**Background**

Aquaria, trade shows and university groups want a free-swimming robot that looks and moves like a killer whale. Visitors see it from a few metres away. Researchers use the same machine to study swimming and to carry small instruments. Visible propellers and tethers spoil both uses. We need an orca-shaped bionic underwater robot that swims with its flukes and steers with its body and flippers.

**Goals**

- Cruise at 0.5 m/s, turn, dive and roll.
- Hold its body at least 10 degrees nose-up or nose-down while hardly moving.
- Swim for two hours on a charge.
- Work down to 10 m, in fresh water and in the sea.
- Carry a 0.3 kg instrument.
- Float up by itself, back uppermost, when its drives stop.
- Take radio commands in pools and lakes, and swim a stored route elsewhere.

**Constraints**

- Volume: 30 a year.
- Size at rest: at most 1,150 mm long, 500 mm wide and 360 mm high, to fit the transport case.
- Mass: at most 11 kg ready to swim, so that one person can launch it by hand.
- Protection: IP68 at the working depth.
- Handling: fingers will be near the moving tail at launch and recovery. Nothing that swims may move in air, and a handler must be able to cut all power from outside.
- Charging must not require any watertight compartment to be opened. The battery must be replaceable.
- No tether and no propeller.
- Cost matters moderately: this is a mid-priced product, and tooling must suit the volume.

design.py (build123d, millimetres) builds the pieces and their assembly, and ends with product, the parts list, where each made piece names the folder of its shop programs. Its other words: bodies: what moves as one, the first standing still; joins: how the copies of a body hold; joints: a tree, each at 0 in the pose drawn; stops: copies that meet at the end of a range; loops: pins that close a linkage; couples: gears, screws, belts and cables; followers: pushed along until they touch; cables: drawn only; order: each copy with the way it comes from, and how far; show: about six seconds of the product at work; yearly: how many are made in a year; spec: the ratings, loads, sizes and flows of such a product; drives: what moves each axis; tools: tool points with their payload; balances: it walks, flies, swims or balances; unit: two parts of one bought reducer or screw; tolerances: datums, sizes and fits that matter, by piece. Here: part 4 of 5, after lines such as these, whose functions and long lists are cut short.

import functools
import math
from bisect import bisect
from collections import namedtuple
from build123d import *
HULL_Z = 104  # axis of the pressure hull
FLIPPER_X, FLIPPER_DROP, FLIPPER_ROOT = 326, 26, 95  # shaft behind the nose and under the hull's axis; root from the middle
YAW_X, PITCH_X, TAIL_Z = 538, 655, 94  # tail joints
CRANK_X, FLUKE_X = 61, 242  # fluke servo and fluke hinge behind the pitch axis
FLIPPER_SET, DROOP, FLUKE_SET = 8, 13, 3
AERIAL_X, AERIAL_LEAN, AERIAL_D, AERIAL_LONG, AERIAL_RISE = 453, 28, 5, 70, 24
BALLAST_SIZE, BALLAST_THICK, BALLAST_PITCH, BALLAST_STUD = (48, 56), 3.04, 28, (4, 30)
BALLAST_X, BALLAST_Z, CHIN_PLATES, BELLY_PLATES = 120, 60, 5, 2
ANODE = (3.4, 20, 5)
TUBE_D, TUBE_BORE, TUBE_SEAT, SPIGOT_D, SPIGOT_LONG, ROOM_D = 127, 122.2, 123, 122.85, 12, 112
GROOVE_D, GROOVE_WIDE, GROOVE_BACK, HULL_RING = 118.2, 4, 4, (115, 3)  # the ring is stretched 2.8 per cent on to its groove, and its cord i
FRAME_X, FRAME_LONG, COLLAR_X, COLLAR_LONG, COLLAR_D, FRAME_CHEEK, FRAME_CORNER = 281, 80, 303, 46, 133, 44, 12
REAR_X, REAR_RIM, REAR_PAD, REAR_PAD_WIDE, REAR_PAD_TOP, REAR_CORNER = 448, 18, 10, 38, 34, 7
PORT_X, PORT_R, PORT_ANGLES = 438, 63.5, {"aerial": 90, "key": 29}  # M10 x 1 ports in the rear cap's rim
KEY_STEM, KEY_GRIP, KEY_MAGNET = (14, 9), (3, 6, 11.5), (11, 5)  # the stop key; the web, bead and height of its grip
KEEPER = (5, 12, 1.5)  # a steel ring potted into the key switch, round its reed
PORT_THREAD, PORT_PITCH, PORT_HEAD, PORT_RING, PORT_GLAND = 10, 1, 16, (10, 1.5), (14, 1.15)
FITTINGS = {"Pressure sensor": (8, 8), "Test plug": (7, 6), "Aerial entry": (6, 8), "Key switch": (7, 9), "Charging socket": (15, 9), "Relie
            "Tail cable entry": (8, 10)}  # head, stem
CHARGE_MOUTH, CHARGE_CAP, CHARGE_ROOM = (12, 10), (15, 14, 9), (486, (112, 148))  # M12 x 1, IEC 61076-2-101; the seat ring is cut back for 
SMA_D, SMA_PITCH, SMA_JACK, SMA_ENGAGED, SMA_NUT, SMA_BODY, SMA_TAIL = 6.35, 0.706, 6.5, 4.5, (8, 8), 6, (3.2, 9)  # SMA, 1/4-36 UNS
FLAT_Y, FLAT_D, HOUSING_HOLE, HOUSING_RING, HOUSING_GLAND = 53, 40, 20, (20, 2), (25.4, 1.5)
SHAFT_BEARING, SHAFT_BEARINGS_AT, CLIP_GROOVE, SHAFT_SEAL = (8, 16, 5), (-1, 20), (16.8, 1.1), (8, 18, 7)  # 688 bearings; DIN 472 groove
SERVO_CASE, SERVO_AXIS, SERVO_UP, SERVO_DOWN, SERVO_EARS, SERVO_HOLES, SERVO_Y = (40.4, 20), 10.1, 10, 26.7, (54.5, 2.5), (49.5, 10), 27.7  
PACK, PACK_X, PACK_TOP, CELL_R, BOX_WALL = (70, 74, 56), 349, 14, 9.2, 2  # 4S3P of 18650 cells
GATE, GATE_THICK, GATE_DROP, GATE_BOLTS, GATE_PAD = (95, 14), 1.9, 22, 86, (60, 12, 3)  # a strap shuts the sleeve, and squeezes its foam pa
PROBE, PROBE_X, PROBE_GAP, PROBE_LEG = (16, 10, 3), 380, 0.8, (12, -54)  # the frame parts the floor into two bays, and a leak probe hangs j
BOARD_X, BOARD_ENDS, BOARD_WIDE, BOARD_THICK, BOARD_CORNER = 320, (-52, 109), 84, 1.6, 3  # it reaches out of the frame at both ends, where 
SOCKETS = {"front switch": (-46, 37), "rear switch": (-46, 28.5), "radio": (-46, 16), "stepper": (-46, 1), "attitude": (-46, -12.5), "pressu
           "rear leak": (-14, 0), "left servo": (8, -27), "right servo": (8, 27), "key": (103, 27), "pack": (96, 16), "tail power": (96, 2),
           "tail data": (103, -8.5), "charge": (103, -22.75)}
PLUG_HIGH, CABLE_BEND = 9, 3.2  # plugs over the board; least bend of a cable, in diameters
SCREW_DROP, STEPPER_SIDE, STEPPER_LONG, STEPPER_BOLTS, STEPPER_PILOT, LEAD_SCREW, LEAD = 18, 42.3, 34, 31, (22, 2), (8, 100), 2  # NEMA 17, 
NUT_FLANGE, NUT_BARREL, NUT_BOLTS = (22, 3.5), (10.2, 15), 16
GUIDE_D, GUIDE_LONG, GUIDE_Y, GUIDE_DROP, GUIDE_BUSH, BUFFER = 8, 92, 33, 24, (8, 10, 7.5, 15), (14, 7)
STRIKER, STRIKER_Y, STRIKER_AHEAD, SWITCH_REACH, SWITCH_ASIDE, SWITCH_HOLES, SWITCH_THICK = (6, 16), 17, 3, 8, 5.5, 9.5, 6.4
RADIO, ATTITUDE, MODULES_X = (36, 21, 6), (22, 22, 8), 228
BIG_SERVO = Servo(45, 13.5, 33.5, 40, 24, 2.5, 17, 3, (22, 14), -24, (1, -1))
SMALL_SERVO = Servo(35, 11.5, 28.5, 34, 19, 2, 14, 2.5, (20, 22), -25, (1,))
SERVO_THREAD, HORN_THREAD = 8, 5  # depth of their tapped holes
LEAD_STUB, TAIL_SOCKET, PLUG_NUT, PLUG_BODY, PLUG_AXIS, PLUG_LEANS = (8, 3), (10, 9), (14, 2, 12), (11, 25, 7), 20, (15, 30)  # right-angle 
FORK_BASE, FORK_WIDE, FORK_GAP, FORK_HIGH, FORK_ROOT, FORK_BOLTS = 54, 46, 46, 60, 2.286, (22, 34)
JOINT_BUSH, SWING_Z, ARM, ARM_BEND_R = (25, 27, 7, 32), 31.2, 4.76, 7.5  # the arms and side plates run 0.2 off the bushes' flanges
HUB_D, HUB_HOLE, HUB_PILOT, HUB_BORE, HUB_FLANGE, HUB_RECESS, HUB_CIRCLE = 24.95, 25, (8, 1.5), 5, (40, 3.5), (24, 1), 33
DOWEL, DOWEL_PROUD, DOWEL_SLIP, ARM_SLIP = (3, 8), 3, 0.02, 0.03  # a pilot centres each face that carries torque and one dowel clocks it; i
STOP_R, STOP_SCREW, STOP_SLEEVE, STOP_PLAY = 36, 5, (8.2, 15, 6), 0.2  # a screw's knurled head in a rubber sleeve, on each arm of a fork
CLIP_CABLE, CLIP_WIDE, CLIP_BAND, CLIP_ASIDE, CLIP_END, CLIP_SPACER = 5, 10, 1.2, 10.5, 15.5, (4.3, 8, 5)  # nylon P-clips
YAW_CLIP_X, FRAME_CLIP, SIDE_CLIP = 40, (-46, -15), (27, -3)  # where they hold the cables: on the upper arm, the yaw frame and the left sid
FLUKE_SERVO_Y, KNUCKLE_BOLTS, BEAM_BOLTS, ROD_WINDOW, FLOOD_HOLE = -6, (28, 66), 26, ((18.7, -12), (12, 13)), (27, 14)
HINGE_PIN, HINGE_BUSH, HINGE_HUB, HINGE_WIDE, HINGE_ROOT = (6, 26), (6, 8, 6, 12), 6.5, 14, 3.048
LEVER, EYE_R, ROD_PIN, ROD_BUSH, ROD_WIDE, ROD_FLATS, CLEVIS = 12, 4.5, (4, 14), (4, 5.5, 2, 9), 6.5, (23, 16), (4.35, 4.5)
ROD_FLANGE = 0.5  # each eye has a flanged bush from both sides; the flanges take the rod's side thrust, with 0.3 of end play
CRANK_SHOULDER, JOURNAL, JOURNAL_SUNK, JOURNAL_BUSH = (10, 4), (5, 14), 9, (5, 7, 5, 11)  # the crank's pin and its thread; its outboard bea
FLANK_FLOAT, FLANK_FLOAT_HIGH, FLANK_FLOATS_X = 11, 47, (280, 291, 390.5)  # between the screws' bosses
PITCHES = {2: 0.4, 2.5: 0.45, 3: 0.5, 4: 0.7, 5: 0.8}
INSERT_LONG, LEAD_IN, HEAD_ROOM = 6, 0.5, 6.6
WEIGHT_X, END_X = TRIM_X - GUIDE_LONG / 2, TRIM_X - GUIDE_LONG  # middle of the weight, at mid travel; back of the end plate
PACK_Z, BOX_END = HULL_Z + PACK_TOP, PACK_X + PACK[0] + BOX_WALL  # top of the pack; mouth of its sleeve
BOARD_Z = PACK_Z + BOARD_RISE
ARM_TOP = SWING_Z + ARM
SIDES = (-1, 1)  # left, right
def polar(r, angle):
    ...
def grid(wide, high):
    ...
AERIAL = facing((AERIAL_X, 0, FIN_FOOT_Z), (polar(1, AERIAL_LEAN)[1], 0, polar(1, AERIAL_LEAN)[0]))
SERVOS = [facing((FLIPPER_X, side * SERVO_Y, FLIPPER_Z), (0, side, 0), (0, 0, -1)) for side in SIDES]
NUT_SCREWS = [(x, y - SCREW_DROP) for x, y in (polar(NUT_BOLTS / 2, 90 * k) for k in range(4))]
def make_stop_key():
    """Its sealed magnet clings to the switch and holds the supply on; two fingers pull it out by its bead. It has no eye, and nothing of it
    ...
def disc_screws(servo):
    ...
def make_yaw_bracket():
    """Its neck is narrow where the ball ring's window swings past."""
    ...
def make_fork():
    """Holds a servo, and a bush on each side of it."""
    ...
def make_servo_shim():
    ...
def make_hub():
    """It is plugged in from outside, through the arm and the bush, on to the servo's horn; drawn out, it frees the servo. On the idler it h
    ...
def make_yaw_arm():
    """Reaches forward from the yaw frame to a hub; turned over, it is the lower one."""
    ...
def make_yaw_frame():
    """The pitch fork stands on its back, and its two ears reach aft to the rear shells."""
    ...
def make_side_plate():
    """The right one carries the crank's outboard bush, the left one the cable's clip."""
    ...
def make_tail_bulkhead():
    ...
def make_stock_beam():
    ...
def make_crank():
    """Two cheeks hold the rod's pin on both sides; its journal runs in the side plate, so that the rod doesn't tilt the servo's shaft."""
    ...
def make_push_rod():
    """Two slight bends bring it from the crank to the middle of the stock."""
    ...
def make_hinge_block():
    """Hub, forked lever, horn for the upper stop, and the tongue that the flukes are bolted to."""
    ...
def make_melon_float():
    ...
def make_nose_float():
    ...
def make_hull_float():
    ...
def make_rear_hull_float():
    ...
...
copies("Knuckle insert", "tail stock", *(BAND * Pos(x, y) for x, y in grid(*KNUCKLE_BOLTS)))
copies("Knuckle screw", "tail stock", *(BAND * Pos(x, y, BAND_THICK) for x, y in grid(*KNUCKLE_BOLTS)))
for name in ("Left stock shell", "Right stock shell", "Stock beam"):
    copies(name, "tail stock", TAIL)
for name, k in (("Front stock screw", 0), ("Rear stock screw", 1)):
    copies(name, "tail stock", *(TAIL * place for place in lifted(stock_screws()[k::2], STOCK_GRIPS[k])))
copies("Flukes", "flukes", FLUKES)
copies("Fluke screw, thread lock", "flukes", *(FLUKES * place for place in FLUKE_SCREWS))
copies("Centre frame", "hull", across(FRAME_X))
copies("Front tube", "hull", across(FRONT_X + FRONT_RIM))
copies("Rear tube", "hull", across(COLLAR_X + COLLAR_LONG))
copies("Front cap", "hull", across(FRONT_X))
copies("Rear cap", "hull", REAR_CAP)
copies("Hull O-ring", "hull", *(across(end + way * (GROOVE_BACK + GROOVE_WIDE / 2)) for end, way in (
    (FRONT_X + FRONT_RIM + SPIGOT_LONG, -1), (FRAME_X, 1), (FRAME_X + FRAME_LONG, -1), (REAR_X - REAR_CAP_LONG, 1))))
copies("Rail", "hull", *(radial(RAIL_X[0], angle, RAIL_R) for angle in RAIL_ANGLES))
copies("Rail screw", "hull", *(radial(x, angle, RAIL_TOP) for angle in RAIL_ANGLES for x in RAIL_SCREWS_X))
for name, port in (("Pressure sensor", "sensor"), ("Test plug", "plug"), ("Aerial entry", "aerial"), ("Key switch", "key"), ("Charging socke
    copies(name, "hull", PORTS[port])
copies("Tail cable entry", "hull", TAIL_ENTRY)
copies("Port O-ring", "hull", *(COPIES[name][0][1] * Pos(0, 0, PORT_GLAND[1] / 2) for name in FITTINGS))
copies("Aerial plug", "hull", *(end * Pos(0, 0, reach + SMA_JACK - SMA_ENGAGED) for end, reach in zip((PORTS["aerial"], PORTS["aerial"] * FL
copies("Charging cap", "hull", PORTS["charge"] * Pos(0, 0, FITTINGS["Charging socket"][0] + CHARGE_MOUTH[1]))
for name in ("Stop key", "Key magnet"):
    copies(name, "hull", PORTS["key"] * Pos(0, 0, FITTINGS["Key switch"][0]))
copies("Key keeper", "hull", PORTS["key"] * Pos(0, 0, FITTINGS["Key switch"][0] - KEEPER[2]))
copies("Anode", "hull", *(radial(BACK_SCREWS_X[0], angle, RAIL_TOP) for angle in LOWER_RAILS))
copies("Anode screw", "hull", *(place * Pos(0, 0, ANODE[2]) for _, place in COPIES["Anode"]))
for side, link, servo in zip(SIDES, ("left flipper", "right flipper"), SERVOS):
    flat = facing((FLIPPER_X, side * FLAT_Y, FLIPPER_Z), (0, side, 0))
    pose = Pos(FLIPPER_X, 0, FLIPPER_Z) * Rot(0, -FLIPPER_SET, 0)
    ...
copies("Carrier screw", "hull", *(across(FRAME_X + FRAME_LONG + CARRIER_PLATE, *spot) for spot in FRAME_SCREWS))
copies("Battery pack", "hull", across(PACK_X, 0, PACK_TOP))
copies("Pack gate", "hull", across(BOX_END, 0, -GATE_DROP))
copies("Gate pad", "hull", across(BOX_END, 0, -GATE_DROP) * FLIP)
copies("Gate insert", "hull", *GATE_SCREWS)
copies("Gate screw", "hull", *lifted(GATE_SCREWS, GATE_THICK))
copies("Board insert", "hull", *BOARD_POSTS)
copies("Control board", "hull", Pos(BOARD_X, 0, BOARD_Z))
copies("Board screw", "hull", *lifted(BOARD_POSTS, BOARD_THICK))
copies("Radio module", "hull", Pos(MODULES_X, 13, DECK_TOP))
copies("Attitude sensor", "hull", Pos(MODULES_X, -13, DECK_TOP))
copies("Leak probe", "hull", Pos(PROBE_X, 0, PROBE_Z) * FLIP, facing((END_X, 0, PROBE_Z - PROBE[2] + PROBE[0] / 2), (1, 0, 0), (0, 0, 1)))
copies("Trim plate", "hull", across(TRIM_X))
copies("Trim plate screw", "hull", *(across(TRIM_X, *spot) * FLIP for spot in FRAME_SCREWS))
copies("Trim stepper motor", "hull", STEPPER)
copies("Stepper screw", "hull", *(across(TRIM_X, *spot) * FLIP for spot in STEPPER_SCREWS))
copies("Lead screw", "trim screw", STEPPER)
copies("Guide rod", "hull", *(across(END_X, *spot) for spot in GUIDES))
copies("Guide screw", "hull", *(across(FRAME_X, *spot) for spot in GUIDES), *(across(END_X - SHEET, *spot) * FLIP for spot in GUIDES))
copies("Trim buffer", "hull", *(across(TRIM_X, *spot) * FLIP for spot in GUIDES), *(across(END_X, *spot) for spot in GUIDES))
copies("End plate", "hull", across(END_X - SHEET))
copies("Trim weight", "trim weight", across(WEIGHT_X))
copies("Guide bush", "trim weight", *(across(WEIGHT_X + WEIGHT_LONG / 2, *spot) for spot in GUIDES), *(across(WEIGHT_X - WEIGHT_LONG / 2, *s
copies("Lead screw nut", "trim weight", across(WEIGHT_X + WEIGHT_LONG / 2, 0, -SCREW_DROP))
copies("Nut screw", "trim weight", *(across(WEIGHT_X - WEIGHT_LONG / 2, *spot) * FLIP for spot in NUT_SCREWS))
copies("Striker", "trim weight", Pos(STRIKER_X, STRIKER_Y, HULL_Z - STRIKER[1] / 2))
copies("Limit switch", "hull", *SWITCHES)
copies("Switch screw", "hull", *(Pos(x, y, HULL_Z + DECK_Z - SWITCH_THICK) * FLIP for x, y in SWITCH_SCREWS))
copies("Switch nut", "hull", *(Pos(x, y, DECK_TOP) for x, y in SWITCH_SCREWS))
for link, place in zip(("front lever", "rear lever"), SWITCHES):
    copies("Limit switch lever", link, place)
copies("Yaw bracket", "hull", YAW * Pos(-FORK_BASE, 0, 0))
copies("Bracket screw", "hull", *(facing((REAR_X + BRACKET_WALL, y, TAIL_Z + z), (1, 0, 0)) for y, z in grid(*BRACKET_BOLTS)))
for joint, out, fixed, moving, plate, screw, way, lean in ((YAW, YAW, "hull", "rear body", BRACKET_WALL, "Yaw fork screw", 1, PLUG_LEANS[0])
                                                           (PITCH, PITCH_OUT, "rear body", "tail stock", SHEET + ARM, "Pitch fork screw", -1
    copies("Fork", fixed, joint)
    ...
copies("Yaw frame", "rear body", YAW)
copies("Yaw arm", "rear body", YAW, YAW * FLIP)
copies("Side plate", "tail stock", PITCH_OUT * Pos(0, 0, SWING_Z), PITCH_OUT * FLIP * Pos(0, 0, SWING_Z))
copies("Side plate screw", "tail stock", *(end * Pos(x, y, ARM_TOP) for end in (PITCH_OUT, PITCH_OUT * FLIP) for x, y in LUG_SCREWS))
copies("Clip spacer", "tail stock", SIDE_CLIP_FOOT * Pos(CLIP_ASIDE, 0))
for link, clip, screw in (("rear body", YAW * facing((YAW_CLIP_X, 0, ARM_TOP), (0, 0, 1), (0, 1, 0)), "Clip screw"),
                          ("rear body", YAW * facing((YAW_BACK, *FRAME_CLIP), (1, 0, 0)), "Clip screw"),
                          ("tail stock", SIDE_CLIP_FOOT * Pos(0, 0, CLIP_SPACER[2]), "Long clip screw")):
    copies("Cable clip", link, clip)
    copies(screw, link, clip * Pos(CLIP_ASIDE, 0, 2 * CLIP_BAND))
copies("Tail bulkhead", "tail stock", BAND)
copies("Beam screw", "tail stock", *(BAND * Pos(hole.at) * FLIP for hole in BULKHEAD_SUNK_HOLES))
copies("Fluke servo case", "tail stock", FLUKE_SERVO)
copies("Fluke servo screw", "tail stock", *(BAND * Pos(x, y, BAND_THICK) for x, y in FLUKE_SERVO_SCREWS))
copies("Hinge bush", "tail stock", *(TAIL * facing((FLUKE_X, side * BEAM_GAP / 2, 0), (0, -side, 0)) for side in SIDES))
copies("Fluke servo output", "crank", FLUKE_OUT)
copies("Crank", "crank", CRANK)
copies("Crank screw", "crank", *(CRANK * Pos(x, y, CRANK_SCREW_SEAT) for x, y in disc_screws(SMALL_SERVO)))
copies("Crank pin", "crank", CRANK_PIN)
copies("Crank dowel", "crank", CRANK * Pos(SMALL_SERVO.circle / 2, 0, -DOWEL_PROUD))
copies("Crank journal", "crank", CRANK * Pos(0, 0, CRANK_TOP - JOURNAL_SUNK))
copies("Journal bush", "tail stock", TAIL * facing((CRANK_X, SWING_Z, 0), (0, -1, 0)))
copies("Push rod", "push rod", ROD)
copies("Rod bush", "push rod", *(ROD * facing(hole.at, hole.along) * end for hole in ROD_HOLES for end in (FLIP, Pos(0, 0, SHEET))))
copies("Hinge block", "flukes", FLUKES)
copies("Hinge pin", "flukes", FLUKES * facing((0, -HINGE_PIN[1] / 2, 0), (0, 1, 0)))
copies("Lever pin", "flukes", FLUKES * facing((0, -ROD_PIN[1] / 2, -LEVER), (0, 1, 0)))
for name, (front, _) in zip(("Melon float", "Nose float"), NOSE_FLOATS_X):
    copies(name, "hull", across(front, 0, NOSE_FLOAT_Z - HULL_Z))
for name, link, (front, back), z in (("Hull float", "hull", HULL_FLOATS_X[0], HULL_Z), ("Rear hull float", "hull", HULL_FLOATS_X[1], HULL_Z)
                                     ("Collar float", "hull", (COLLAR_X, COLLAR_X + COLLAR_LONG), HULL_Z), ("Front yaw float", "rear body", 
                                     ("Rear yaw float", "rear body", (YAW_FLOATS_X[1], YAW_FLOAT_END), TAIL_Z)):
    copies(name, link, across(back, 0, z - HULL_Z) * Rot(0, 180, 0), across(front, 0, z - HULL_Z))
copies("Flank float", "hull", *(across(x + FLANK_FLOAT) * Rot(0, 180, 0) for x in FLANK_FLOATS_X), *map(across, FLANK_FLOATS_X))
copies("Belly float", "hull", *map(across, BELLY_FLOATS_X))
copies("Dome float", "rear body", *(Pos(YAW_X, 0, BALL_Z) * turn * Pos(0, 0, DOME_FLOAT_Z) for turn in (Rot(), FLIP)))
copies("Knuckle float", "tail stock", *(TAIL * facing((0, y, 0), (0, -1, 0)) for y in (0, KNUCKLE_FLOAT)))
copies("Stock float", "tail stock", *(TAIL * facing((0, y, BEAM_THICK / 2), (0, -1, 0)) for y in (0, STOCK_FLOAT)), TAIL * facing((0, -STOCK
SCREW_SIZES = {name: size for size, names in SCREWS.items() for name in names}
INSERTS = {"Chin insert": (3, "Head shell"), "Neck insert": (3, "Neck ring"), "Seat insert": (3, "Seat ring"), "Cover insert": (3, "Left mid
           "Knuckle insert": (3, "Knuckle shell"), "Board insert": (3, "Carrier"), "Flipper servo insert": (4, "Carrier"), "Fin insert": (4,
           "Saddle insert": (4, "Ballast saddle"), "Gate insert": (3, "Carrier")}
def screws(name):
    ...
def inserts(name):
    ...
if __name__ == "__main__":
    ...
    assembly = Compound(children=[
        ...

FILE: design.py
        *placed("Stop key", make_stop_key()),  # Stop key
        *placed("Yaw bracket", make_yaw_bracket()),  # Yaw bracket
        *placed("Fork", make_fork()),  # Fork
        *placed("Servo shim", make_servo_shim()),  # Servo shim
        *placed("Hub", make_hub()),  # Hub
        *placed("Yaw frame", make_yaw_frame()),  # Yaw frame
        *placed("Yaw arm", make_yaw_arm()),  # Yaw arm
        *placed("Side plate", make_side_plate()),  # Side plate
        *placed("Tail bulkhead", make_tail_bulkhead()),  # Tail bulkhead
        *placed("Stock beam", make_stock_beam()),  # Stock beam
        *placed("Crank", make_crank()),  # Crank
        *placed("Push rod", make_push_rod()),  # Push rod
        *placed("Hinge block", make_hinge_block()),  # Hinge block
        *placed("Melon float", make_melon_float()),  # Melon float
        *placed("Nose float", make_nose_float()),  # Nose float
        *placed("Hull float", make_hull_float()),  # Hull float
        *placed("Rear hull float", make_rear_hull_float()),  # Rear hull float
        *placed("Collar float", make_collar_float()),  # Collar float
        *placed("Flank float", make_flank_float()),  # Flank float
        *placed("Belly float", make_belly_float()),  # Belly float
        *placed("Cap float", make_cap_float()),  # Cap float
        *placed("Dome float", make_dome_float()),  # Dome float
        *placed("Front yaw float", make_front_yaw_float()),  # Front yaw float
        *placed("Rear yaw float", make_rear_yaw_float()),  # Rear yaw float
        *placed("Knuckle float", make_knuckle_float()),  # Knuckle float
        *placed("Stock float", make_stock_float()),  # Stock float
        *placed("Flipper servo case", make_servo_case()),  # Flipper servo case
        *placed("Flipper servo output", make_servo_output()),  # Flipper servo output
        *placed("Tail servo case", make_sealed_case(BIG_SERVO, socket=True)),  # Tail servo case
        *placed("Tail servo output", make_sealed_output(BIG_SERVO)),  # Tail servo output
        *placed("Fluke servo case", make_sealed_case(SMALL_SERVO)),  # Fluke servo case
        *placed("Fluke servo output", make_sealed_output(SMALL_SERVO)),  # Fluke servo output
        *placed("Tail plug", make_tail_plug()),  # Tail plug
        *placed("Trim stepper motor", make_stepper()),  # Trim stepper motor
        *placed("Lead screw", make_lead_screw()),  # Lead screw
        *placed("Lead screw nut", make_lead_nut()),  # Lead screw nut
        *placed("Limit switch", make_switch_case()),  # Limit switch
        *placed("Limit switch lever", make_switch_lever()),  # Limit switch lever
        *placed("Battery pack", make_pack()),  # Battery pack
        *placed("Gate pad", make_module(GATE_PAD)),  # Gate pad
        *placed("Radio module", make_module(RADIO)),  # Radio module
        *placed("Attitude sensor", make_module(ATTITUDE)),  # Attitude sensor
        *placed("Leak probe", make_module(PROBE)),  # Leak probe
        *placed("Aerial", make_aerial()),  # Aerial
        *placed("Pressure sensor", make_fitting(*FITTINGS["Pressure sensor"])),  # Pressure sensor
        *placed("Test plug", make_fitting(*FITTINGS["Test plug"])),  # Test plug
        *placed("Aerial entry", make_aerial_entry()),  # Aerial entry
        *placed("Aerial plug", make_aerial_plug()),  # Aerial plug
        *placed("Key switch", make_key_switch()),  # Key switch
        *placed("Key keeper", make_sleeve(*KEEPER)),  # Key keeper
        *placed("Key magnet", make_magnet()),  # Key magnet
        *placed("Charging socket", make_charging_socket()),  # Charging socket
        *placed("Charging cap", make_charging_cap()),  # Charging cap
        *placed("Relief valve", make_fitting(*FITTINGS["Relief valve"])),  # Relief valve
        *placed("Tail cable entry", make_fitting(*FITTINGS["Tail cable entry"])),  # Tail cable entry
        *placed("Anode", make_sleeve(*ANODE)),  # Anode
        *placed("Flipper bearing inner ring", make_inner_ring(*SHAFT_BEARING)),  # Flipper bearing inner ring
        *placed("Flipper bearing outer ring", make_outer_ring(*SHAFT_BEARING)),  # Flipper bearing outer ring
        *placed("Guide bush", make_bush(*GUIDE_BUSH)),  # Guide bush
        *placed("Hinge bush", make_bush(*HINGE_BUSH)),  # Hinge bush
        *placed("Joint bush", make_bush(*JOINT_BUSH)),  # Joint bush
        *placed("Journal bush", make_bush(*JOURNAL_BUSH)),  # Journal bush
        *placed("Rod bush", make_bush(*ROD_BUSH, ROD_FLANGE)),  # Rod bush
        *placed("Port O-ring", make_o_ring(*PORT_RING)),  # Port O-ring
        *placed("Hull O-ring", make_o_ring((GROOVE_D + TUBE_SEAT) / 2 - HULL_RING[1], HULL_RING[1])),  # Hull O-ring
        *placed("Housing O-ring", make_o_ring(*HOUSING_RING)),  # Housing O-ring
        *placed("Shaft seal", make_shaft_seal()),  # Shaft seal
        *placed("Circlip", make_circlip()),  # Circlip
        *placed("Trim buffer", make_sleeve(GUIDE_D - 0.3, *BUFFER)),  # Trim buffer
        *placed("Stop buffer", make_sleeve(*STOP_SLEEVE)),  # Stop buffer
        *placed("Striker", make_dowel(*STRIKER)),  # Striker
        *placed("Hinge pin", make_dowel(*HINGE_PIN)),  # Hinge pin
        *placed("Lever pin", make_dowel(*ROD_PIN)),  # Lever pin
        *placed("Hub dowel", make_dowel(*DOWEL)),  # Hub dowel
        *placed("Crank dowel", make_dowel(*DOWEL)),  # Crank dowel
        *placed("Crank journal", make_dowel(*JOURNAL)),  # Crank journal
        *placed("Crank pin", make_shoulder_screw()),  # Crank pin
        *placed("Clinch nut", make_clinch_nut()),  # Clinch nut
        *placed("Switch nut", make_nut(2, 4, 1.6)),  # Switch nut
        *placed("Ballast stud", make_stud()),  # Ballast stud
        *placed("Ballast nut", make_nut(4, 7, 3.2, 1.8)),  # Ballast nut
        *placed("Cable clip", make_cable_clip()),  # Cable clip
        *placed("Clip spacer", make_sleeve(*CLIP_SPACER)),  # Clip spacer
        *inserts("Chin insert"),  # Chin insert
        *inserts("Neck insert"),  # Neck insert
        *inserts("Seat insert"),  # Seat insert
        *inserts("Cover insert"),  # Cover insert
        *inserts("Ball insert"),  # Ball insert
        *inserts("Knuckle insert"),  # Knuckle insert
        *inserts("Board insert"),  # Board insert
        *inserts("Gate insert"),  # Gate insert
        *inserts("Flipper servo insert"),  # Flipper servo insert
        *inserts("Fin insert"),  # Fin insert
        *inserts("Ballast insert"),  # Ballast insert
        *inserts("Saddle insert"),  # Saddle insert
        *screws("Head screw"),  # Head screw
        *screws("Chin screw"),  # Chin screw
        *screws("Mid shell screw"),  # Mid shell screw
        *screws("Cover screw"),  # Cover screw
        *screws("Neck ring screw"),  # Neck ring screw
        *screws("Seat ring screw"),  # Seat ring screw
        *screws("Rear shell screw"),  # Rear shell screw
        *screws("Ball ring screw"),  # Ball ring screw
        *screws("Flipper screw"),  # Flipper screw
        *screws("Board screw"),  # Board screw
        *screws("Gate screw"),  # Gate screw
        *screws("Stepper screw"),  # Stepper screw
        *screws("Rear stock screw"),  # Rear stock screw
        *screws("Stop screw"),  # Stop screw
        *screws("Front stock screw"),  # Front stock screw
        *screws("Hub screw"),  # Hub screw
        *screws("Cheek screw, thread lock"),  # Cheek screw, thread lock
        *screws("Fluke screw, thread lock"),  # Fluke screw, thread lock
        *screws("Side plate screw"),  # Side plate screw
        *screws("Switch screw"),  # Switch screw
        *screws("Housing screw"),  # Housing screw
        *screws("Carrier screw"),  # Carrier screw
        *screws("Trim plate screw"),  # Trim plate screw
        *screws("Nut screw"),  # Nut screw
        *screws("Knuckle screw"),  # Knuckle screw
        *screws("Fluke servo screw"),  # Fluke servo screw
        *screws("Flipper servo screw"),  # Flipper servo screw
        *screws("Guide screw"),  # Guide screw
        *screws("Bracket screw"),  # Bracket screw
        *screws("Pitch fork screw"),  # Pitch fork screw
        *screws("Fin screw"),  # Fin screw
        *screws("Yaw fork screw"),  # Yaw fork screw
        *screws("Crank screw"),  # Crank screw
        *screws("Rail screw"),  # Rail screw
        *screws("Tail servo screw"),  # Tail servo screw
        *screws("Beam screw"),  # Beam screw
        *screws("Saddle screw"),  # Saddle screw
        *screws("Anode screw"),  # Anode screw
        *screws("Flange screw"),  # Flange screw
        *screws("Clip screw"),  # Clip screw
        *screws("Long clip screw"),  # Long clip screw
    ])


# ================================================================ the product
def of(name, *numbers):
    """The names of a piece's copies: all of them, or those with these numbers."""
    return [f"{name}-{k}" for k in numbers or range(1, len(COPIES[name]) + 1)]


def xyz(point):
    return [round(v, 3) + 0 for v in Vector(point)]


def axis_of(place):
    return xyz(place.z_axis.direction)


def place_of(name, number=1):
    return COPIES[name][number - 1][1]


def made(names, material, finish):
    return {name: {"folder": name.lower().replace(" ", "_"), "material": material, "finish": finish} for name in names}


def bought(name, material, finish, grams=None, threads=None):
    return {"bought": name, "material": material, "finish": finish} | ({"grams": grams} if grams else {}) | ({"threads": threads} if threads else {})


def thread(d, start, end, male=False, pitch=None):
    return {"male": male, "d": d, "pitch": pitch or PITCHES[d], "from": xyz(start), "to": xyz(end)}


def fitting(piece, name, material, finish, grams, *threads):
    return {piece: bought(name, material, finish, grams, [thread(PORT_THREAD, (0, 0, 0), (0, 0, -FITTINGS[piece][1]), True, PORT_PITCH), *threads])}


def sealed_servo(piece, servo, name, grams, *sockets):
    face = servo.deep / 2 + servo.proud
    case = [thread(3, (-servo.reach, y, z), (SERVO_THREAD - servo.reach, y, z)) for y, z in grid(*servo.holes)]
    horn = [thread(servo.thread, (x, y, side * face), (x, y, side * (face - HORN_THREAD))) for side in servo.sides for x, y in disc_screws(servo)]
    return {f"{piece} case": bought(name, "aluminium 6061-T6", "black anodised", grams[0], [*case, *sockets]),
            f"{piece} output": bought(name, "stainless steel 316", "stainless steel", grams[1], horn)}


FLIPPER_SERVO = "digital servo 40 x 20, 7.4 V, 4 A, 3.2 N m, 300:1 steel gears, potentiometer, spline 25T"
STEPPER_UNIT = "NEMA 17 stepper motor 34 long, 1.3 A, 0.26 N m, with lead screw Tr8 x 2 and nut with tapped flange"
MICROSWITCH = "limit microswitch with hinged lever, 20 x 10, 5 A"
TAIL_SERVO = "underwater bus servo 14.8 V (12 to 18 V), {} N m, 150:1 steel gears, magnetic encoder, RS-485, dowelled horn, potted lead, IP68 to 30 m"
KEY_SWITCH = "reed stop switch with a potted steel keeper for a magnetic key, 0.5 A, in an M10 x 1 bolt with O-ring"
WET_BUSH = "flanged plain bush {} x {} x {}, flange {}, plastic, for use under water"
STEEL, BRIGHT, GLOSS = "stainless steel 316", "stainless steel", "black gloss paint"
PIECES = (
    made(("Head shell", "Left mid shell", "Right mid shell", "Flank cover", "Dorsal fin", "Left flipper", "Right flipper", "Left rear shell", "Right rear shell",
          "Knuckle shell", "Left stock shell", "Right stock shell", "Flukes", "Ball ring"), "PA12", GLOSS)
    | made(("Chin cover",), "PA12", "white gloss paint")
    | made(("Neck ring", "Seat ring", "Carrier", "Ballast saddle"), "PA12", "dark grey plastic")
    | made(("Stop key",), "PA12", "red paint")
    | made(("Centre frame", "Front tube", "Rear tube", "Front cap", "Rear cap", "Rail", "Seal housing", "Yaw bracket", "Fork", "Hub", "Tail bulkhead", "Stock beam",
            "Hinge block", "Crank"), "aluminium 6061-T6", "anodised aluminium")
    | made(("Trim plate", "End plate", "Pack gate"), "aluminium 5052-H32", "aluminium")
    | made(("Yaw frame", "Yaw arm", "Side plate"), "aluminium 5052-H32", "anodised aluminium")
    | made(("Flipper shaft", "Push rod", "Ballast plate", "Servo shim"), STEEL, BRIGHT)
    | made(("Trim weight", "Coupling hub", "Coupling disc"), "brass C360", "brass")
    | made(("Melon float", "Nose float", "Hull float", "Rear hull float", "Collar float", "Flank float", "Belly float", "Dome float", "Front yaw float", "Rear yaw float",
            "Knuckle float", "Stock float", "Cap float"), "foam", "dark grey foam")
    | made(("Control board",), "FR4", "green")
    | sealed_servo("Tail servo", BIG_SERVO, TAIL_SERVO.format(8.3), (160, 25),
                   thread(TAIL_SOCKET[0], *((BIG_SERVO.outlet, BIG_SERVO.wide / 2 + y, 0) for y in (0, TAIL_SOCKET[1])), True, PORT_PITCH))
    | sealed_servo("Fluke servo", SMALL_SERVO, TAIL_SERVO.format(3.7), (90, 10))
    | fitting("Pressure sensor", "pressure sensor 0 to 3 bar absolute, I2C, 3.3 V, in an M10 x 1 bolt with O-ring", "aluminium 6061-T6", "red anodised", 9)
    | fitting("Test plug", "vacuum test plug M10 x 1 with O-ring", "aluminium 6061-T6", "black anodised", 5)
    | fitting("Aerial entry", "sealed SMA bulkhead adapter, jack to jack, M10 x 1 with O-ring", "aluminium 6061-T6", "black anodised", 8,
              *(thread(SMA_D, (0, 0, way * reach), (0, 0, way * (reach + SMA_JACK)), True, SMA_PITCH) for way, reach in zip((1, -1), FITTINGS["Aerial entry"])))
    | fitting("Key switch", KEY_SWITCH, "aluminium 6061-T6", "red anodised", 6)
    | fitting("Charging socket", "underwater charging socket M12, straight, 5 poles, 4 A, stem M10 x 1 with O-ring", "aluminium 6061-T6", "black anodised", 12,
              thread(CHARGE_MOUTH[0], *((0, 0, FITTINGS["Charging socket"][0] + z) for z in (0, CHARGE_MOUTH[1])), True, PORT_PITCH))
    | fitting("Relief valve", "pressure relief valve M10 x 1 with O-ring, opens at 0.4 bar, vents by hand", "aluminium 6061-T6", "black anodised", 8)
    | fitting("Tail cable entry", "potted cable gland M10 x 1 with O-ring, for 6 mm cable", "aluminium 6061-T6", "black anodised", 7)
    | {"Flipper servo case": bought(FLIPPER_SERVO, "pa6, glass-filled", "black plastic", 63.8),
       "Flipper servo output": bought(FLIPPER_SERVO, "brass", "brass", 1.2),
       "Trim stepper motor": bought(STEPPER_UNIT, "laminated steel", "black paint", 214, [thread(3, (x, y, 0), (x, y, -4.5)) for x, y in grid(STEPPER_BOLTS, STEPPER_BOLTS)]),
       "Lead screw": bought(STEPPER_UNIT, "stainless steel 304", BRIGHT, 35, [thread(LEAD_SCREW[0], (0, 0, 3), (0, 0, LEAD_SCREW[1]), True, LEAD)]),
       "Lead screw nut": bought(STEPPER_UNIT, "brass", "brass", 14, [thread(LEAD_SCREW[0], (0, 0, -10), (0, 0, 5), pitch=LEAD),
                                                                    *(thread(3, (x, y + SCREW_DROP, 0), (x, y + SCREW_DROP, NUT_FLANGE[1])) for x, y in NUT_SCREWS)]),
       "Guide rod": bought("linear shaft 8 h6 x 92, hardened and ground, both ends tapped M4", "stainless steel 440C", BRIGHT, 34,
                           [thread(4, (0, 0, 0), (0, 0, GUIDE_D)), thread(4, (0, 0, GUIDE_LONG), (0, 0, GUIDE_LONG - GUIDE_D))]),
       "Limit switch": bought(MICROSWITCH, "pbt", "black plastic", 1.6),
       "Limit switch lever": bought(MICROSWITCH, "stainless steel 301", BRIGHT, 0.15),
       "Battery pack": bought("lithium-ion battery pack 14.8 V 9 Ah, 4S3P, 20 A, with protection board and two thermistors", "lithium-ion cells in pvc", "blue plastic", 600),
       "Radio module": bought("radio module 433 MHz, UART, 3.3 V, 100 mW, with SMA socket for an outside aerial", "FR4", "blue plastic", 7),
       "Attitude sensor": bought("attitude sensor module, 9 axes, I2C, 3.3 V", "FR4", "black plastic", 5),
       "Leak probe": bought("leak probe with sponge tip, 2 leads", "FR4", "green", 1),
       "Aerial": bought("potted helical antenna 433 MHz, 5 x 70, with RG178 lead", "pvc", "black plastic", 4),
       "Aerial plug": bought("sealed right-angle SMA plug for RG178", STEEL, BRIGHT, 4, [thread(SMA_D, (0, 0, 0), (0, 0, SMA_ENGAGED), pitch=SMA_PITCH)]),
       "Tail plug": bought("right-angle underwater plug, 4 poles, 10 A, keyed, nut M10 x 1, moulded on 5 mm cable, IP68 to 30 m", "pvc", "black plastic", 9,
                           [thread(TAIL_SOCKET[0], (0, 0, PLUG_NUT[1]), (0, 0, TAIL_SOCKET[1]), pitch=PORT_PITCH)]),
       "Charging cap": bought("knurled sealing cap M12 x 1 with seal, IP68 to 30 m", "aluminium 6061-T6", "black anodised", 4,
                              [thread(CHARGE_MOUTH[0], (0, 0, -CHARGE_CAP[2]), (0, 0, 0), pitch=PORT_PITCH)]),
       "Gate pad": bought("self-adhesive foam pad {} x {} x {}, EPDM".format(*GATE_PAD), "foam", "black foam", 0.3),
       "Key keeper": bought(KEY_SWITCH, "stainless steel 430", BRIGHT, 1.1),
       "Key magnet": bought("neodymium disc magnet, potted all round in 0.8 of plastic for use in sea water, {} x {} overall".format(*KEY_MAGNET), "neodymium in pp", "black plastic", 2),
       "Anode": bought("zinc anode disc 20 x 5, hole for M3", "zinc", "zinc", 11),
       "Flipper bearing inner ring": {"bought": "BEARING 688"},
       "Flipper bearing outer ring": {"bought": "BEARING 688"},
       "Joint bush": bought(WET_BUSH.format(*JOINT_BUSH), "filled pps with solid lubricant", "dark grey plastic", 1.3),
       "Journal bush": bought(WET_BUSH.format(*JOURNAL_BUSH), "filled pps with solid lubricant", "dark grey plastic", 0.25),
       "Guide bush": bought("flanged plain bush 8 x 10 x 7.5, flange 15, plastic", "filled pa6 with solid lubricant", "dark grey plastic", 0.45),
       "Hinge bush": bought(WET_BUSH.format(*HINGE_BUSH), "filled pps with solid lubricant", "dark grey plastic", 0.3),
       "Rod bush": bought(WET_BUSH.format(*ROD_BUSH), "filled pps with solid lubricant", "dark grey plastic", 0.07),
       "Port O-ring": {"bought": "ORING {}x{}".format(*PORT_RING), "material": "rubber NBR"},
       "Hull O-ring": {"bought": "ORING {}x{}".format(*HULL_RING), "material": "rubber NBR"},
       "Housing O-ring": {"bought": "ORING {}x{}".format(*HOUSING_RING), "material": "rubber NBR"},
       "Shaft seal": bought("rotary shaft seal 8 x 18 x 7, pressure type to 5 bar, nbr, stainless spring", "rubber NBR", "black rubber", 2.5),
       "Circlip": bought("bore circlip DIN 472 16 x 1, groove 16.8 x 1.1", "spring steel", "blackened spring steel", 0.6) | {"flexible": True},
       "Trim buffer": bought("rubber buffer ring for an 8 mm rod, 14 x 7", "rubber NBR", "black rubber"),
       "Stop buffer": bought("rubber buffer sleeve {} x {} x {}, 80 Shore A".format(*STOP_SLEEVE), "rubber EPDM", "black rubber"),
       "Striker": bought("ISO2338 {}x{}".format(*STRIKER), STEEL, BRIGHT),
       "Hinge pin": bought("ISO2338 {}x{}".format(*HINGE_PIN), STEEL, BRIGHT),
       "Lever pin": bought("ISO2338 {}x{}".format(*ROD_PIN), STEEL, BRIGHT),
       "Hub dowel": bought("ISO2338 {}x{}".format(*DOWEL), STEEL, BRIGHT),
       "Crank dowel": bought("ISO2338 {}x{}".format(*DOWEL), STEEL, BRIGHT),
       "Crank journal": bought("ISO2338 {}x{}".format(*JOURNAL), STEEL, BRIGHT),
       "Crank pin": bought("shoulder screw 4 x 10, M3, A4, with thread lock", STEEL, BRIGHT, 2, [thread(3, (0, 0, 0), (0, 0, -CRANK_SHOULDER[1]), True)]),
       "Ballast stud": bought("ROD M{}x{}".format(*BALLAST_STUD), STEEL, BRIGHT),
       "Ballast nut": bought("ISO10511 M4", STEEL, BRIGHT),
       "Cable clip": bought("nylon P-clip 5 mm, 10 wide, M4, black", "pa6", "black plastic", 0.6) | {"flexible": True},
       "Clip spacer": bought("round spacer M4 x 5, bore 4.3, outside 8, nylon", "pa6", "white plastic", 0.2),
       "Clinch nut": bought("CLINCH M4", STEEL, BRIGHT),
       "Switch nut": bought("ISO4032 M2", STEEL, BRIGHT)}
    | {name: {"bought": f"INSERT M{d}x{INSERT_LONG}"} for name, (d, _) in INSERTS.items()}
    | {name: bought("{} M{}x{}".format(*size), STEEL, BRIGHT) for name, size in SCREW_SIZES.items()})


def joined(how, name, host, hosts=None):
    """Each copy with the host's copy of that number; with few hosts, they are shared out in turn."""
    count = len(COPIES[name])
    return [[copy, f"{host}-{hosts[k] if hosts else 1 + k * len(COPIES[host]) // count}", how] for k, copy in enumerate(of(name))]


# Bushes, shaft seals and clinch nuts come oversize and are drawn as they sit, at the size of their bores, and the hull's O-rings as stretched, in the middle of their glands
JOINS = [join for name, (_, host) in INSERTS.items() for join in joined("press", name, host)]
for how, pairs in {
    "press": (("Rod bush", "Push rod"), ("Flipper bearing inner ring", "Flipper shaft"), ("Shaft seal", "Seal housing"), ("Joint bush", "Fork"), ("Hub dowel", "Hub", (1, 1, 3, 3)),
              ("Crank dowel", "Crank"), ("Crank journal", "Crank"), ("Journal bush", "Side plate"), ("Guide bush", "Trim weight"), ("Striker", "Trim weight"),
              ("Trim buffer", "Guide rod", (1, 2, 1, 2)), ("Hinge bush", "Stock beam"), ("Hinge pin", "Hinge block"), ("Lever pin", "Hinge block"), ("Clinch nut", "Yaw frame"),
              ("Stop buffer", "Stop screw")),
    "magnet": (("Key magnet", "Key keeper"),),
    "snap": (("Circlip", "Seal housing"),),
    "glue": (("Aerial", "Dorsal fin"), ("Key magnet", "Stop key"), ("Radio module", "Trim plate"), ("Attitude sensor", "Trim plate"), ("Hull float", "Rear tube"),
             ("Gate pad", "Pack gate"), ("Cap float", "Rear cap"), ("Key keeper", "Key switch"),
             ("Rear hull float", "Rear tube"), ("Collar float", "Centre frame"), ("Belly float", "Rail", (3, 3)), ("Nose float", "Front cap"), ("Melon float", "Nose float"),
             ("Dome float", "Ball ring"), ("Rear yaw float", "Yaw frame"), ("Front yaw float", "Rear yaw float"), ("Knuckle float", "Side plate", (2, 1)), ("Stock float", "Stock beam")),
}.items():
    JOINS += [join for pair in pairs for join in joined(how, *pair)]
JOINS += [[copy, "Front tube-1" if x < COLLAR_X else "Rear tube-1", "glue"] for copy, x in zip(of("Flank float"), 2 * FLANK_FLOATS_X)]
JOINS += [[copy, host, "glue"] for copy, host in zip(of("Leak probe"), ("Carrier-1", "End plate-1"))]

# ---------------------------------------------------------------- order of assembly
FORE, AFT, LEFT, RIGHT, BELOW, ABOVE = (-1, 0, 0), (1, 0, 0), (0, -1, 0), (0, 1, 0), (0, 0, -1), (0, 0, 1)
TAILWARD = xyz(TAIL.x_axis.direction)


def put(names, way=None, travel=30):
    return [{"put": names} | ({"from": xyz(way), "travel": travel} if way else {})]


def each(name, *numbers, travel=25, way=1, mate=None):
    """Copies that go in one by one, along their own axes."""
    return [step for k in numbers or range(1, len(COPIES[name]) + 1)
            for step in put(of(name, k) + (of(mate, k) if mate else []), way * Vector(axis_of(place_of(name, k))), travel)]


def group(name, steps, way=None, travel=30):
    return [{"group": name, "steps": steps}, *put([f"@{name}"], way, travel)]


def with_inserts(name, inserts, way, travel, *numbers, copy=1):
    return group(f"{name.lower()} {copy}", put(of(name, copy)) + each(inserts, *numbers, travel=8), way, travel)


def ports(*names):
    return [step for name in names for step in each("Port O-ring", list(FITTINGS).index(name) + 1, travel=5) + each(name, travel=16, mate="Key keeper" if name == "Key switch" else None)]


def flipper_drive(k, out):
    inboard, outboard = (of("Flipper bearing inner ring", n) + of("Flipper bearing outer ring", n) for n in (2 * k - 1, 2 * k))
    shaft = put(of("Flipper shaft", k)) + put(inboard, -Vector(out), 15) + put(outboard, out, 55)
    return (each("Coupling hub", k, travel=30) + each("Coupling disc", k, travel=30)
            + group(f"flipper drive {k}", put(of("Seal housing", k)) + group(f"flipper spindle {k}", shaft, out, 55) + put(of("Circlip", k), out, 50)
                  + put(of("Shaft seal", k), out, 50) + put(of("Housing O-ring", k), -Vector(out), 16), out, 40) + each("Housing screw", 2 * k - 1, 2 * k, travel=12))


def joint_unit(k):
    """Two hubs, plugged in for the purpose, centre the servo while its shim is chosen and its screws are tightened."""
    pair = (2 * k - 1, 2 * k)
    return (put(of("Fork", k)) + each("Joint bush", *pair, travel=10) + each("Stop screw", *pair, travel=14) + each("Stop buffer", *pair, travel=10) + put(of("Servo shim", k), AFT, 75)
            + put(of("Tail servo case", k) + of("Tail servo output", k), AFT, 75) + each("Tail servo screw", *range(4 * k - 3, 4 * k + 1)))


def hub_unit(n):
    """The hub on the horn is dowelled; the one on the idler is only screwed, and settles in its clearance holes."""
    way = axis_of(place_of("Hub", n))
    hub = group(f"hub {n}", put(of("Hub", n)) + each("Hub dowel", n, n + 1, way=-1, travel=8), way, 80) if n % 2 else put(of("Hub", n), way, 80)
    return hub + each("Hub screw", *range(4 * n - 3, 4 * n + 1)) + each("Flange screw", 2 * n - 1, 2 * n, travel=10)


def ballast(insert, studs, plates):
    return each(insert, travel=8) + each("Ballast stud", *studs, travel=8) + each("Ballast plate", *plates, travel=30) + each("Ballast nut", *studs)


ELECTRICS = (put(of("Carrier")) + each("Flipper servo insert", travel=8) + each("Board insert", travel=8) + each("Gate insert", travel=8)
             + each("Flipper servo case", mate="Flipper servo output", travel=35) + each("Flipper servo screw", travel=10) + each("Leak probe", 1, travel=5)
             + put(of("Control board"), ABOVE, 10) + each("Board screw", travel=8))
# The pack is the last thing into the hull: to change it, the rear cap is drawn with the tail on it, and no other seal is opened
BATTERY = put(of("Battery pack"), AFT, 85) + group("gate", put(of("Pack gate")) + each("Gate pad", travel=5), AFT, 15) + each("Gate screw", travel=10)
WEIGHT = put(of("Trim weight")) + each("Guide bush", travel=10) + put(of("Striker"), ABOVE, 12)
TRIM = (put(of("Trim plate")) + put(of("Trim stepper motor") + of("Lead screw") + of("Lead screw nut"), AFT, 105) + each("Stepper screw", travel=8) + put(of("Guide rod"), FORE, 10)
        + each("Guide screw", 1, 2, travel=12) + put(of("Trim buffer", 1, 2), FORE, 95) + group("weight", WEIGHT, FORE, 85) + each("Nut screw", travel=11)
        + put(of("Trim buffer", 3, 4), FORE, 10) + put(of("End plate"), FORE, 12) + each("Guide screw", 3, 4, travel=12) + each("Leak probe", 2, travel=5)
        + [step for k in (1, 2) for step in put(of("Limit switch", k) + of("Limit switch lever", k), RIGHT, 35)] + each("Switch screw", travel=13) + each("Switch nut", travel=5)
        + put(of("Radio module") + of("Attitude sensor"), ABOVE, 5))
FRONT_END = put(of("Front cap")) + put(of("Hull O-ring", 1), AFT, 10) + ports("Pressure sensor", "Test plug", "Relief valve")

REAR_END = (put(of("Rear cap")) + put(of("Hull O-ring", 4), FORE, 10) + ports("Aerial entry", "Key switch", "Charging socket", "Tail cable entry") + each("Aerial plug", 2, travel=5)
            + group("yaw unit", joint_unit(1) + put(of("Yaw bracket"), FORE, 10) + each("Yaw fork screw", travel=14), AFT, 20) + each("Bracket screw", travel=12))
DORSAL_FIN = put(of("Dorsal fin")) + each("Fin insert", travel=8) + each("Aerial", way=-1, travel=95)
BALL = put(of("Ball ring")) + each("Ball insert", travel=8) + [{"put": of("Dome float", k), "path": [[0, 0, -way * 42], [60, 0, 0]]} for k, way in ((1, 1), (2, -1))]
# The two arms of a joint, and its two side plates, are tightened on a setting bar through their reamed bores
REAR_BODY = (put(of("Yaw frame")) + each("Clinch nut", travel=5) + group("pitch unit", joint_unit(2), AFT, 35) + put(of("Yaw arm"), FORE, 10) + each("Pitch fork screw", travel=12)
             + each("Cable clip", 1, 2, travel=5) + each("Clip screw", travel=10) + group("ball", BALL, FORE, 70) + each("Ball ring screw", travel=70))
FLUKE_DRIVE = (put(of("Fluke servo case") + of("Fluke servo output"))
               + group("crank", put(of("Crank")) + each("Crank dowel", way=-1, travel=8) + each("Crank journal", travel=12), RIGHT, 8) + each("Crank screw", travel=20))
FLUKE_HINGE = put(of("Hinge block")) + group("rod", put(of("Push rod")) + each("Rod bush", travel=5), BELOW, 12) + put(of("Lever pin"), RIGHT, 16)
TAIL_STOCK = (put(of("Tail bulkhead")) + group("beam", put(of("Stock beam")) + each("Hinge bush", travel=6), TAILWARD, 10) + each("Beam screw", travel=18)
              + group("fluke drive", FLUKE_DRIVE, -Vector(TAILWARD), 20) + each("Fluke servo screw", travel=14)
              + group("fluke hinge", FLUKE_HINGE, TAILWARD, 200) + put(of("Hinge pin"), RIGHT, 28) + each("Crank pin", travel=16)
              + put(of("Knuckle float", 1), LEFT, 40) + put(of("Knuckle float", 2), RIGHT, 40)
              + group("right side plate", put(of("Side plate", 1)) + each("Journal bush", travel=6), RIGHT, 10) + each("Side plate", 2, travel=10) + each("Side plate screw", travel=12)
              + each("Clip spacer", travel=5) + each("Cable clip", 3, travel=5) + each("Long clip screw", travel=14))
KNUCKLE = (with_inserts("Knuckle shell", "Knuckle insert", LEFT, 70, 1, 2) + with_inserts("Knuckle shell", "Knuckle insert", RIGHT, 70, 3, 4, copy=2)
           + each("Knuckle screw", travel=14))
CHIN = put(of("Chin cover")) + ballast("Ballast insert", (1, 2), range(1, CHIN_PLATES + 1))
BELLY = put(of("Ballast saddle")) + ballast("Saddle insert", (3, 4), range(CHIN_PLATES + 1, CHIN_PLATES + BELLY_PLATES + 1))
ORDER = (
    put(of("Centre frame")) + group("electrics", ELECTRICS, AFT, 100) + each("Carrier screw", travel=12) + flipper_drive(1, LEFT) + flipper_drive(2, RIGHT)
    + put(of("Hull O-ring", 2), FORE, 10) + put(of("Hull O-ring", 3), AFT, 95) + group("trim slide", TRIM, FORE, 40) + each("Trim plate screw", travel=12)
    + put(of("Front tube"), FORE, 130) + put(of("Rear tube"), AFT, 100) + BATTERY + group("front end", FRONT_END, FORE, 20) + group("rear end", REAR_END, AFT, 20)
    + each("Rail", travel=10) + each("Rail screw", travel=12) + with_inserts("Neck ring", "Neck insert", FORE, 130) + each("Neck ring screw", travel=30)
    + with_inserts("Seat ring", "Seat insert", AFT, 130) + each("Seat ring screw", travel=30) + group("rear body", REAR_BODY, AFT, 120) + hub_unit(1) + hub_unit(2) + [{"put": of("Tail plug", 1), "path": [[0, 10, 0], [45, 0, 0], [0, 70, 0]]}]
    + group("fin", DORSAL_FIN, ABOVE, 20) + each("Fin screw", travel=14) + each("Aerial plug", 1, travel=6)
    + group("tail stock", TAIL_STOCK, TAILWARD, 80) + hub_unit(3) + hub_unit(4) + each("Tail plug", 2, travel=12) + KNUCKLE
    + group("belly ballast", BELLY, BELOW, 30) + each("Saddle screw", travel=12) + each("Anode", travel=5) + each("Anode screw", travel=12)
    + [step for name in ("Hull float", "Rear hull float", "Cap float", "Collar float", "Flank float", "Rear yaw float", "Front yaw float") for k in range(len(COPIES[name]))
       for step in put(of(name, k + 1), LEFT if 2 * k < len(COPIES[name]) else RIGHT, 80)]
    + put(of("Belly float"), BELOW, 40) + put(of("Nose float"), FORE, 10) + put(of("Melon float"), FORE, 10)
    + [step for k, way in ((1, ABOVE), (2, ABOVE), (3, LEFT)) for step in put(of("Stock float", k), way, 25)]
    + put(of("Left stock shell"), LEFT, 50) + put(of("Right stock shell"), RIGHT, 50) + each("Front stock screw") + each("Rear stock screw")
    + put(of("Flukes"), FLUKES.x_axis.direction, 60) + each("Fluke screw, thread lock", travel=18)
    + put(of("Left rear shell"), LEFT, 95) + put(of("Right rear shell"), RIGHT, 95) + each("Rear shell screw", travel=12) + each("Cheek screw, thread lock", travel=18)
    + with_inserts("Left mid shell", "Cover insert", LEFT, 130) + put(of("Right mid shell"), RIGHT, 130) + each("Mid shell screw", travel=30)
    + each("Charging cap", travel=45) + put(of("Flank cover"), LEFT, 15) + each("Cover screw", travel=12) + with_inserts("Head shell", "Chin insert", FORE, 170) + each("Head screw", travel=12)
    + group("chin", CHIN, BELOW, 50) + each("Chin screw", travel=12)
    + put(of("Left flipper"), LEFT, 35) + put(of("Right flipper"), RIGHT, 35) + each("Flipper screw", travel=15)
    + group("key", put(of("Stop key")) + each("Key magnet", way=-1, travel=5), axis_of(PORTS["key"]), 30))


# ---------------------------------------------------------------- cables
def cable(d, finish, *corners):
    """A cable round these corners; one that isn't on the hull is given as (link, point)."""
    links, points = zip(*((c[0], Vector(c[1])) if isinstance(c[0], str) else ("hull", Vector(c)) for c in map(tuple, corners)))
    ways = [(b - a).normalized() for a, b in zip(points, points[1:])]
    through = [(links[0], points[0], ways[0])]
    for link, point, before, after in zip(links[1:], points[1:], ways, ways[1:]):
        run = CABLE_BEND * d * math.tan(math.radians(before.get_angle(after)) / 2)
        through += [(link, point - before * run, before), (link, point + after * run, after)]
    return {"d": d, "finish": finish, "through": [[link, xyz(point), xyz(way)] for link, point, way in through + [(links[-1], points[-1], ways[-1])]]}


def into(socket, rise=6, aside=0):
    """The last corner of a lead, and its plug."""
    x, y = SOCKETS[socket]
    return [(BOARD_X + x, y + aside, BOARD_Z + BOARD_THICK + PLUG_HIGH + z) for z in (rise, 0)]


def looped(socket, d, aside=0):
    """A service loop that stands upright ahead of its plug."""
    (x, y, z), bend = into(socket, 0, aside)[0], math.ceil(CABLE_BEND * d * 10 + 1) / 10
    return [(DROP_X, y, z + 3 * bend), (LOOP_X, y, z + 3 * bend), (LOOP_X, y, z + bend), *into(socket, bend, aside)]


def folded(socket, wide):
    """A service loop that lies flat beside its plug."""
    y = SOCKETS[socket][1]
    return [(PORT_X, y + wide, LOOM_Z), (LOOP_X, y + wide, LOOM_Z), (LOOP_X, y, LOOM_Z), *into(socket)]


def at(place, *point):
    return tuple((place * Pos(*point)).position)


def stem_end(piece, beyond=0):
    return at(place_of(piece), 0, 0, -FITTINGS[piece][1] - beyond)


def lead_stub(place, servo):
    return at(place, servo.outlet, -servo.wide / 2 - LEAD_STUB[1], 0)


def tail_plug(k, beyond=0):
    return at(place_of("Tail plug", k), PLUG_BODY[1] + beyond, 0, PLUG_AXIS)


def probe_end(k, way, beyond=0):
    return at(place_of("Leak probe", k), way * (PROBE[0] / 2 + beyond), 0, PROBE[2] / 2)


def on_link(link, place, *points):
    return [(link, at(place, *point)) for point in points]


def ahead(socket):
    """A lead comes up ahead of the board, and over its edge to the plug."""
    return [(RISE_X, SOCKETS[socket][1], LOOM_Z), *into(socket)]


def plug_tail(k, beyond=0):
    return at(place_of("Aerial plug", k), 0, -SMA_TAIL[1] - beyond, SMA_NUT[1] + SMA_BODY / 2)


LOOM_Z, DROP_X, RISE_X, OVER_YAW = into("pack")[0][2], BOARD_X + BOARD_ENDS[1] + 2, BOARD_X + BOARD_ENDS[0] - 6, 45
LOOP_X, FOLD_X, COAX_Z, SENSOR_LEAD_Z, LOW_LEAD_Z = 400, (352, 385), 151.5, DECK_TOP + 16, DECK_TOP + 4
FEED_X, YAW_LOOP, UNDER_PITCH, UNDER_FLUKE = REAR_X + 27.4, 43, -BIG_SERVO.wide / 2 - PLUG_AXIS, -38
BILGE_Z, PROBE_LEAD_Y = HULL_Z - ROOM_D / 2 + 6, -44
CLIP_AXIS = CLIP_CABLE / 2 + CLIP_BAND
FRAME_RUN, SIDE_RUN = (CLIP_AXIS - FORK_BASE, FRAME_CLIP[0]), (-ARM_TOP - CLIP_SPACER[2] - CLIP_AXIS, SIDE_CLIP[1])
POLES = ((-1, "black plastic"), (1, "red plastic"))
# Rails
#   14.8 V (16.8 charged): from the pack through a 15 A fuse and the main MOSFET, which the magnetic key holds on; pulling the key stops every drive
#     all drives stalled at once take 18 A, which the fuse bears for minutes; the controller cuts a drive that stalls for a second: a tail servo by the bus, a flipper by its rail
#   7.4 V, 4 A, twice: a step-down converter for each flipper servo, with a shunt that the controller reads and an enable line that is off until the controller raises it
#   3.3 V, 0.5 A: a step-down module for the controller, the radio and the sensors
# Loads
#   yaw, pitch and fluke servos (5, 5 and 3 A at stall, with their own drivers and encoders): 14.8 V and RS-485, from servo to servo
#     hull to yaw servo, 13 A: 6 mm cable, 2 x 1.5 mm2 and a pair; on from there, 8 and 3 A: 5 mm chain cable, 2 x 0.75 mm2 and a pair
#   flipper servos (4 A at stall): 7.4 V and a pulse each, on three-core leads
#   trim stepper (1.3 A): A4988 driver, four-core lead; its two limit switches: inputs with pull-ups, two-core leads
#   pressure and attitude sensors: I2C, four-core leads; radio: UART, five-core lead, with a coaxial cable on to the aerial in the fin
#   two leak probes, one to each bay: an input each; key switch: the MOSFET's gate; two-core leads
#   pack's thermistors, three-core lead: one to the controller, one to the charger
#   charging socket, five-core lead: to the pack through a diode and a 3 A fuse, the charger's thermistor, and RS-485 for programs and logs
#   no joint has a brake, and there is no fan
# Plugs, all keyed: XT30 for the pack and the tail's power, JST VH for the flipper servos, JST PH for the radio, the two sensors and the tail's bus, JST XH for the rest
#   sockets of one series and pin count have one pin-out, so the stepper's and the charger's leads fit no 3.3 V socket, and the bus's lead doesn't fit the key's
# The gaps under the cheeks open and shut as the tail beats, so tail and flippers stay limp until the pressure sensor, zeroed as the key goes in, lies 60 mm under water
# The leads of both caps have service loops, so that a cap comes 60 mm out of its tube before they are unplugged
# The tail's cables cross each joint on its axis, between clips, so that they bend and are never pulled
# The yaw servo's lead is potted into the rear cap's entry; the leads of the pitch and fluke servos are plugged into the servo ahead
CABLES = [
    *(cable(2.2, colour, (PACK_X + PACK[0], 21 + 2 * side, PACK_Z - 8), (DROP_X, 21 + 2 * side, PACK_Z - 8), (DROP_X, SOCKETS["pack"][1] + 2.5 * side, LOOM_Z + 3), *into("pack", 9, 2.5 * side))
      for side, colour in POLES),
    cable(1.4, "white plastic", *((x, SOCKETS["thermistors"][1], z) for x, z in ((PACK_X + PACK[0], PACK_Z - 11), (DROP_X + 3, PACK_Z - 11), (DROP_X + 3, LOOM_Z))), *into("thermistors")),
    *(cable(2.2, colour, (REAR_X - REAR_PAD, 1.2 * side, TAIL_Z), (DROP_X - 0.2, 1.2 * side, TAIL_Z), *looped("tail power", 2.2, 2.5 * side)) for side, colour in POLES),
    cable(1.4, "yellow plastic", (REAR_X - REAR_PAD, 0, TAIL_Z + 2), (DROP_X + 2, 0, TAIL_Z + 2), (DROP_X + 2, SOCKETS["tail data"][1], PACK_Z), *looped("tail data", 1.4)),
    cable(6, "black rubber", at(TAIL_ENTRY, 0, 0, FITTINGS["Tail cable entry"][0]), (FEED_X, 0, TAIL_Z), (FEED_X, -YAW_LOOP, TAIL_Z), at(YAW, BIG_SERVO.outlet, -YAW_LOOP, 0),
          lead_stub(YAW, BIG_SERVO)),
    cable(5, "black rubber", tail_plug(1), tail_plug(1, OVER_YAW / polar(1, PLUG_LEANS[0])[0] - PLUG_BODY[1]), at(YAW, -OVER_YAW * math.tan(math.radians(PLUG_LEANS[0])) + BIG_SERVO.outlet, 0, OVER_YAW),
          *on_link("rear body", YAW, (YAW_CLIP_X - 22, 0, OVER_YAW), (YAW_CLIP_X - 10, 0, ARM_TOP + CLIP_AXIS), (PITCH_X - YAW_X + BIG_SERVO.outlet, 0, ARM_TOP + CLIP_AXIS)),
          ("rear body", lead_stub(PITCH, BIG_SERVO))),
    cable(5, "black rubber", ("rear body", tail_plug(2)), *on_link("rear body", Pos(PITCH_X, 0, TAIL_Z), (*FRAME_RUN, UNDER_PITCH), (*FRAME_RUN, FRAME_CLIP[1] + 33)),
          *on_link("tail stock", TAIL, (SIDE_CLIP[0] - 20, *SIDE_RUN), (SIDE_CLIP[0] + 15, *SIDE_RUN), (CRANK_X, -SWING_Z, UNDER_FLUKE), (CRANK_X - SMALL_SERVO.outlet, FLUKE_SERVO_Y, UNDER_FLUKE)),
          ("tail stock", lead_stub(FLUKE_SERVO, SMALL_SERVO))),
    *(cable(1.4, "orange plastic", at(servo, SERVO_AXIS - SERVO_CASE[0], 0, -24), (FLIPPER_X, side * (SERVO_Y - 24), LOOM_Z + 4), *into(socket, 10))
      for side, servo, socket in zip(SIDES, SERVOS, ("left servo", "right servo"))),
    cable(1.6, "blue plastic", *((FRAME_X + STEPPER_LONG - 5, 0, z) for z in (HULL_Z - SCREW_DROP + STEPPER_SIDE / 2, LOW_LEAD_Z)), (RISE_X, SOCKETS["stepper"][1], LOW_LEAD_Z), *ahead("stepper")),
    *(cable(1.4, "white plastic", at(place, 8, -8), at(place, reach, -8), (min(at(place, 8, -8)[0], RISE_X), STRIKER_Y - SWITCH_ASIDE + reach, LOW_LEAD_Z), *ahead(socket))
      for place, socket, reach in zip(SWITCHES, ("front switch", "rear switch"), (25, 21))),
    cable(1.6, "grey plastic", (MODULES_X + RADIO[0] / 2, 16, LOW_LEAD_Z), (RISE_X, 16, LOW_LEAD_Z), *ahead("radio")),
    cable(1.6, "grey plastic", (MODULES_X + ATTITUDE[0] / 2, -13, LOW_LEAD_Z), (RISE_X, -13, LOW_LEAD_Z), *ahead("attitude")),
    cable(1.6, "grey plastic", stem_end("Pressure sensor"), stem_end("Pressure sensor", 7), (stem_end("Pressure sensor", 7)[0], -10, SENSOR_LEAD_Z),
          *((x, y, SENSOR_LEAD_Z) for x, y in ((235, -10), (235, -21), (195, -21), (195, -32), (245, -32))), *ahead("pressure")),
    cable(1.8, "brown plastic", (MODULES_X + RADIO[0] / 2, 7, LOW_LEAD_Z), (RISE_X - 6, 7, LOW_LEAD_Z),
          *((x, y, COAX_Z) for x, y in ((RISE_X - 6, 4), (FRAME_X + 20, -8), (FOLD_X[1], -8), (FOLD_X[1], 4), (FOLD_X[0], 4), (FOLD_X[0], 16), (DROP_X - 6, 16))), plug_tail(2, 7), plug_tail(2)),
    cable(1.8, "brown plastic", plug_tail(1), plug_tail(1, 17), at(AERIAL, 0, -26, -8), at(AERIAL, 0, 0, -8), at(AERIAL, 0, 0, AERIAL_RISE)),
    cable(1.4, "white plastic", stem_end("Key switch"), stem_end("Key switch", 12), *folded("key", 9.5)),
    cable(1.8, "red plastic", stem_end("Charging socket"), stem_end("Charging socket", 7), *folded("charge", -11.6)),
    cable(1.4, "green plastic", probe_end(1, -1), probe_end(1, -1, 4),
          *((x, 0, z) for x, z in ((FRAME_X + FRAME_LONG, BILGE_Z), (PACK_X - 8, BILGE_Z), (PACK_X - 8, PACK_Z - 5), (BOARD_X, PACK_Z - 5), (BOARD_X, LOOM_Z))), *into("rear leak")),
    cable(1.4, "green plastic", probe_end(2, 1), *((END_X + PROBE[2] / 2, y, z) for y, z in ((0, BILGE_Z + 13), (PROBE_LEAD_Y, BILGE_Z + 13), (PROBE_LEAD_Y, LOW_LEAD_Z))),
          (RISE_X - 15, PROBE_LEAD_Y, LOW_LEAD_Z), (RISE_X, SOCKETS["front leak"][1], LOW_LEAD_Z), *ahead("front leak")),
]


def hinge(name, on, moves, place, axis, span=None):
    return {"name": name, "type": "hinge", "on": on, "moves": moves, "at": xyz(place.position), "axis": xyz(axis)} | ({"range": list(span)} if span else {})


def about(swing, drawn):
    return -swing - drawn, swing - drawn


def beat(pitch, flukes, seconds=0.35, **others):
    return {"move": {"tail pitch": pitch - DROOP, "fluke crank": flukes + FLUKE_SET} | {name.replace("_", " "): value for name, value in others.items()}, "seconds": seconds}


def dowel_positions(holes, zone):
    """Reamed through hardened jig bushes. The play of the pilot takes up what a dowel's radius is off, and a slight turn the rest, so that any hub or crank fits any arm and horn."""
    return {"features": [{"at": xyz(Vector(h.at) + Vector(h.along)), "d": h.ream, "size": "H7"} | ({"position": zone} if h.ream < HUB_HOLE else {})
                         for h in holes if round(h.ream) in (DOWEL[0], HUB_HOLE)]}


LEVER_PIN = FLUKES * Pos(0, 0, -LEVER)
product = {
    "name": "Orca-shaped underwater robot",
    "yearly": 30,
    "balances": True,  # it swims; its low centre of mass, not its drives, keeps it upright in water, and ashore it lies limp on its belly
    "pieces": PIECES,
    "bodies": {link: [copy for name, spots in COPIES.items() for copy, (body, _) in zip(of(name), spots) if body == link]
               for link in ("hull", "left flipper", "right flipper", "trim weight", "trim screw", "front lever", "rear lever", "rear body", "tail stock", "crank", "push rod", "flukes")},
    "joins": JOINS,
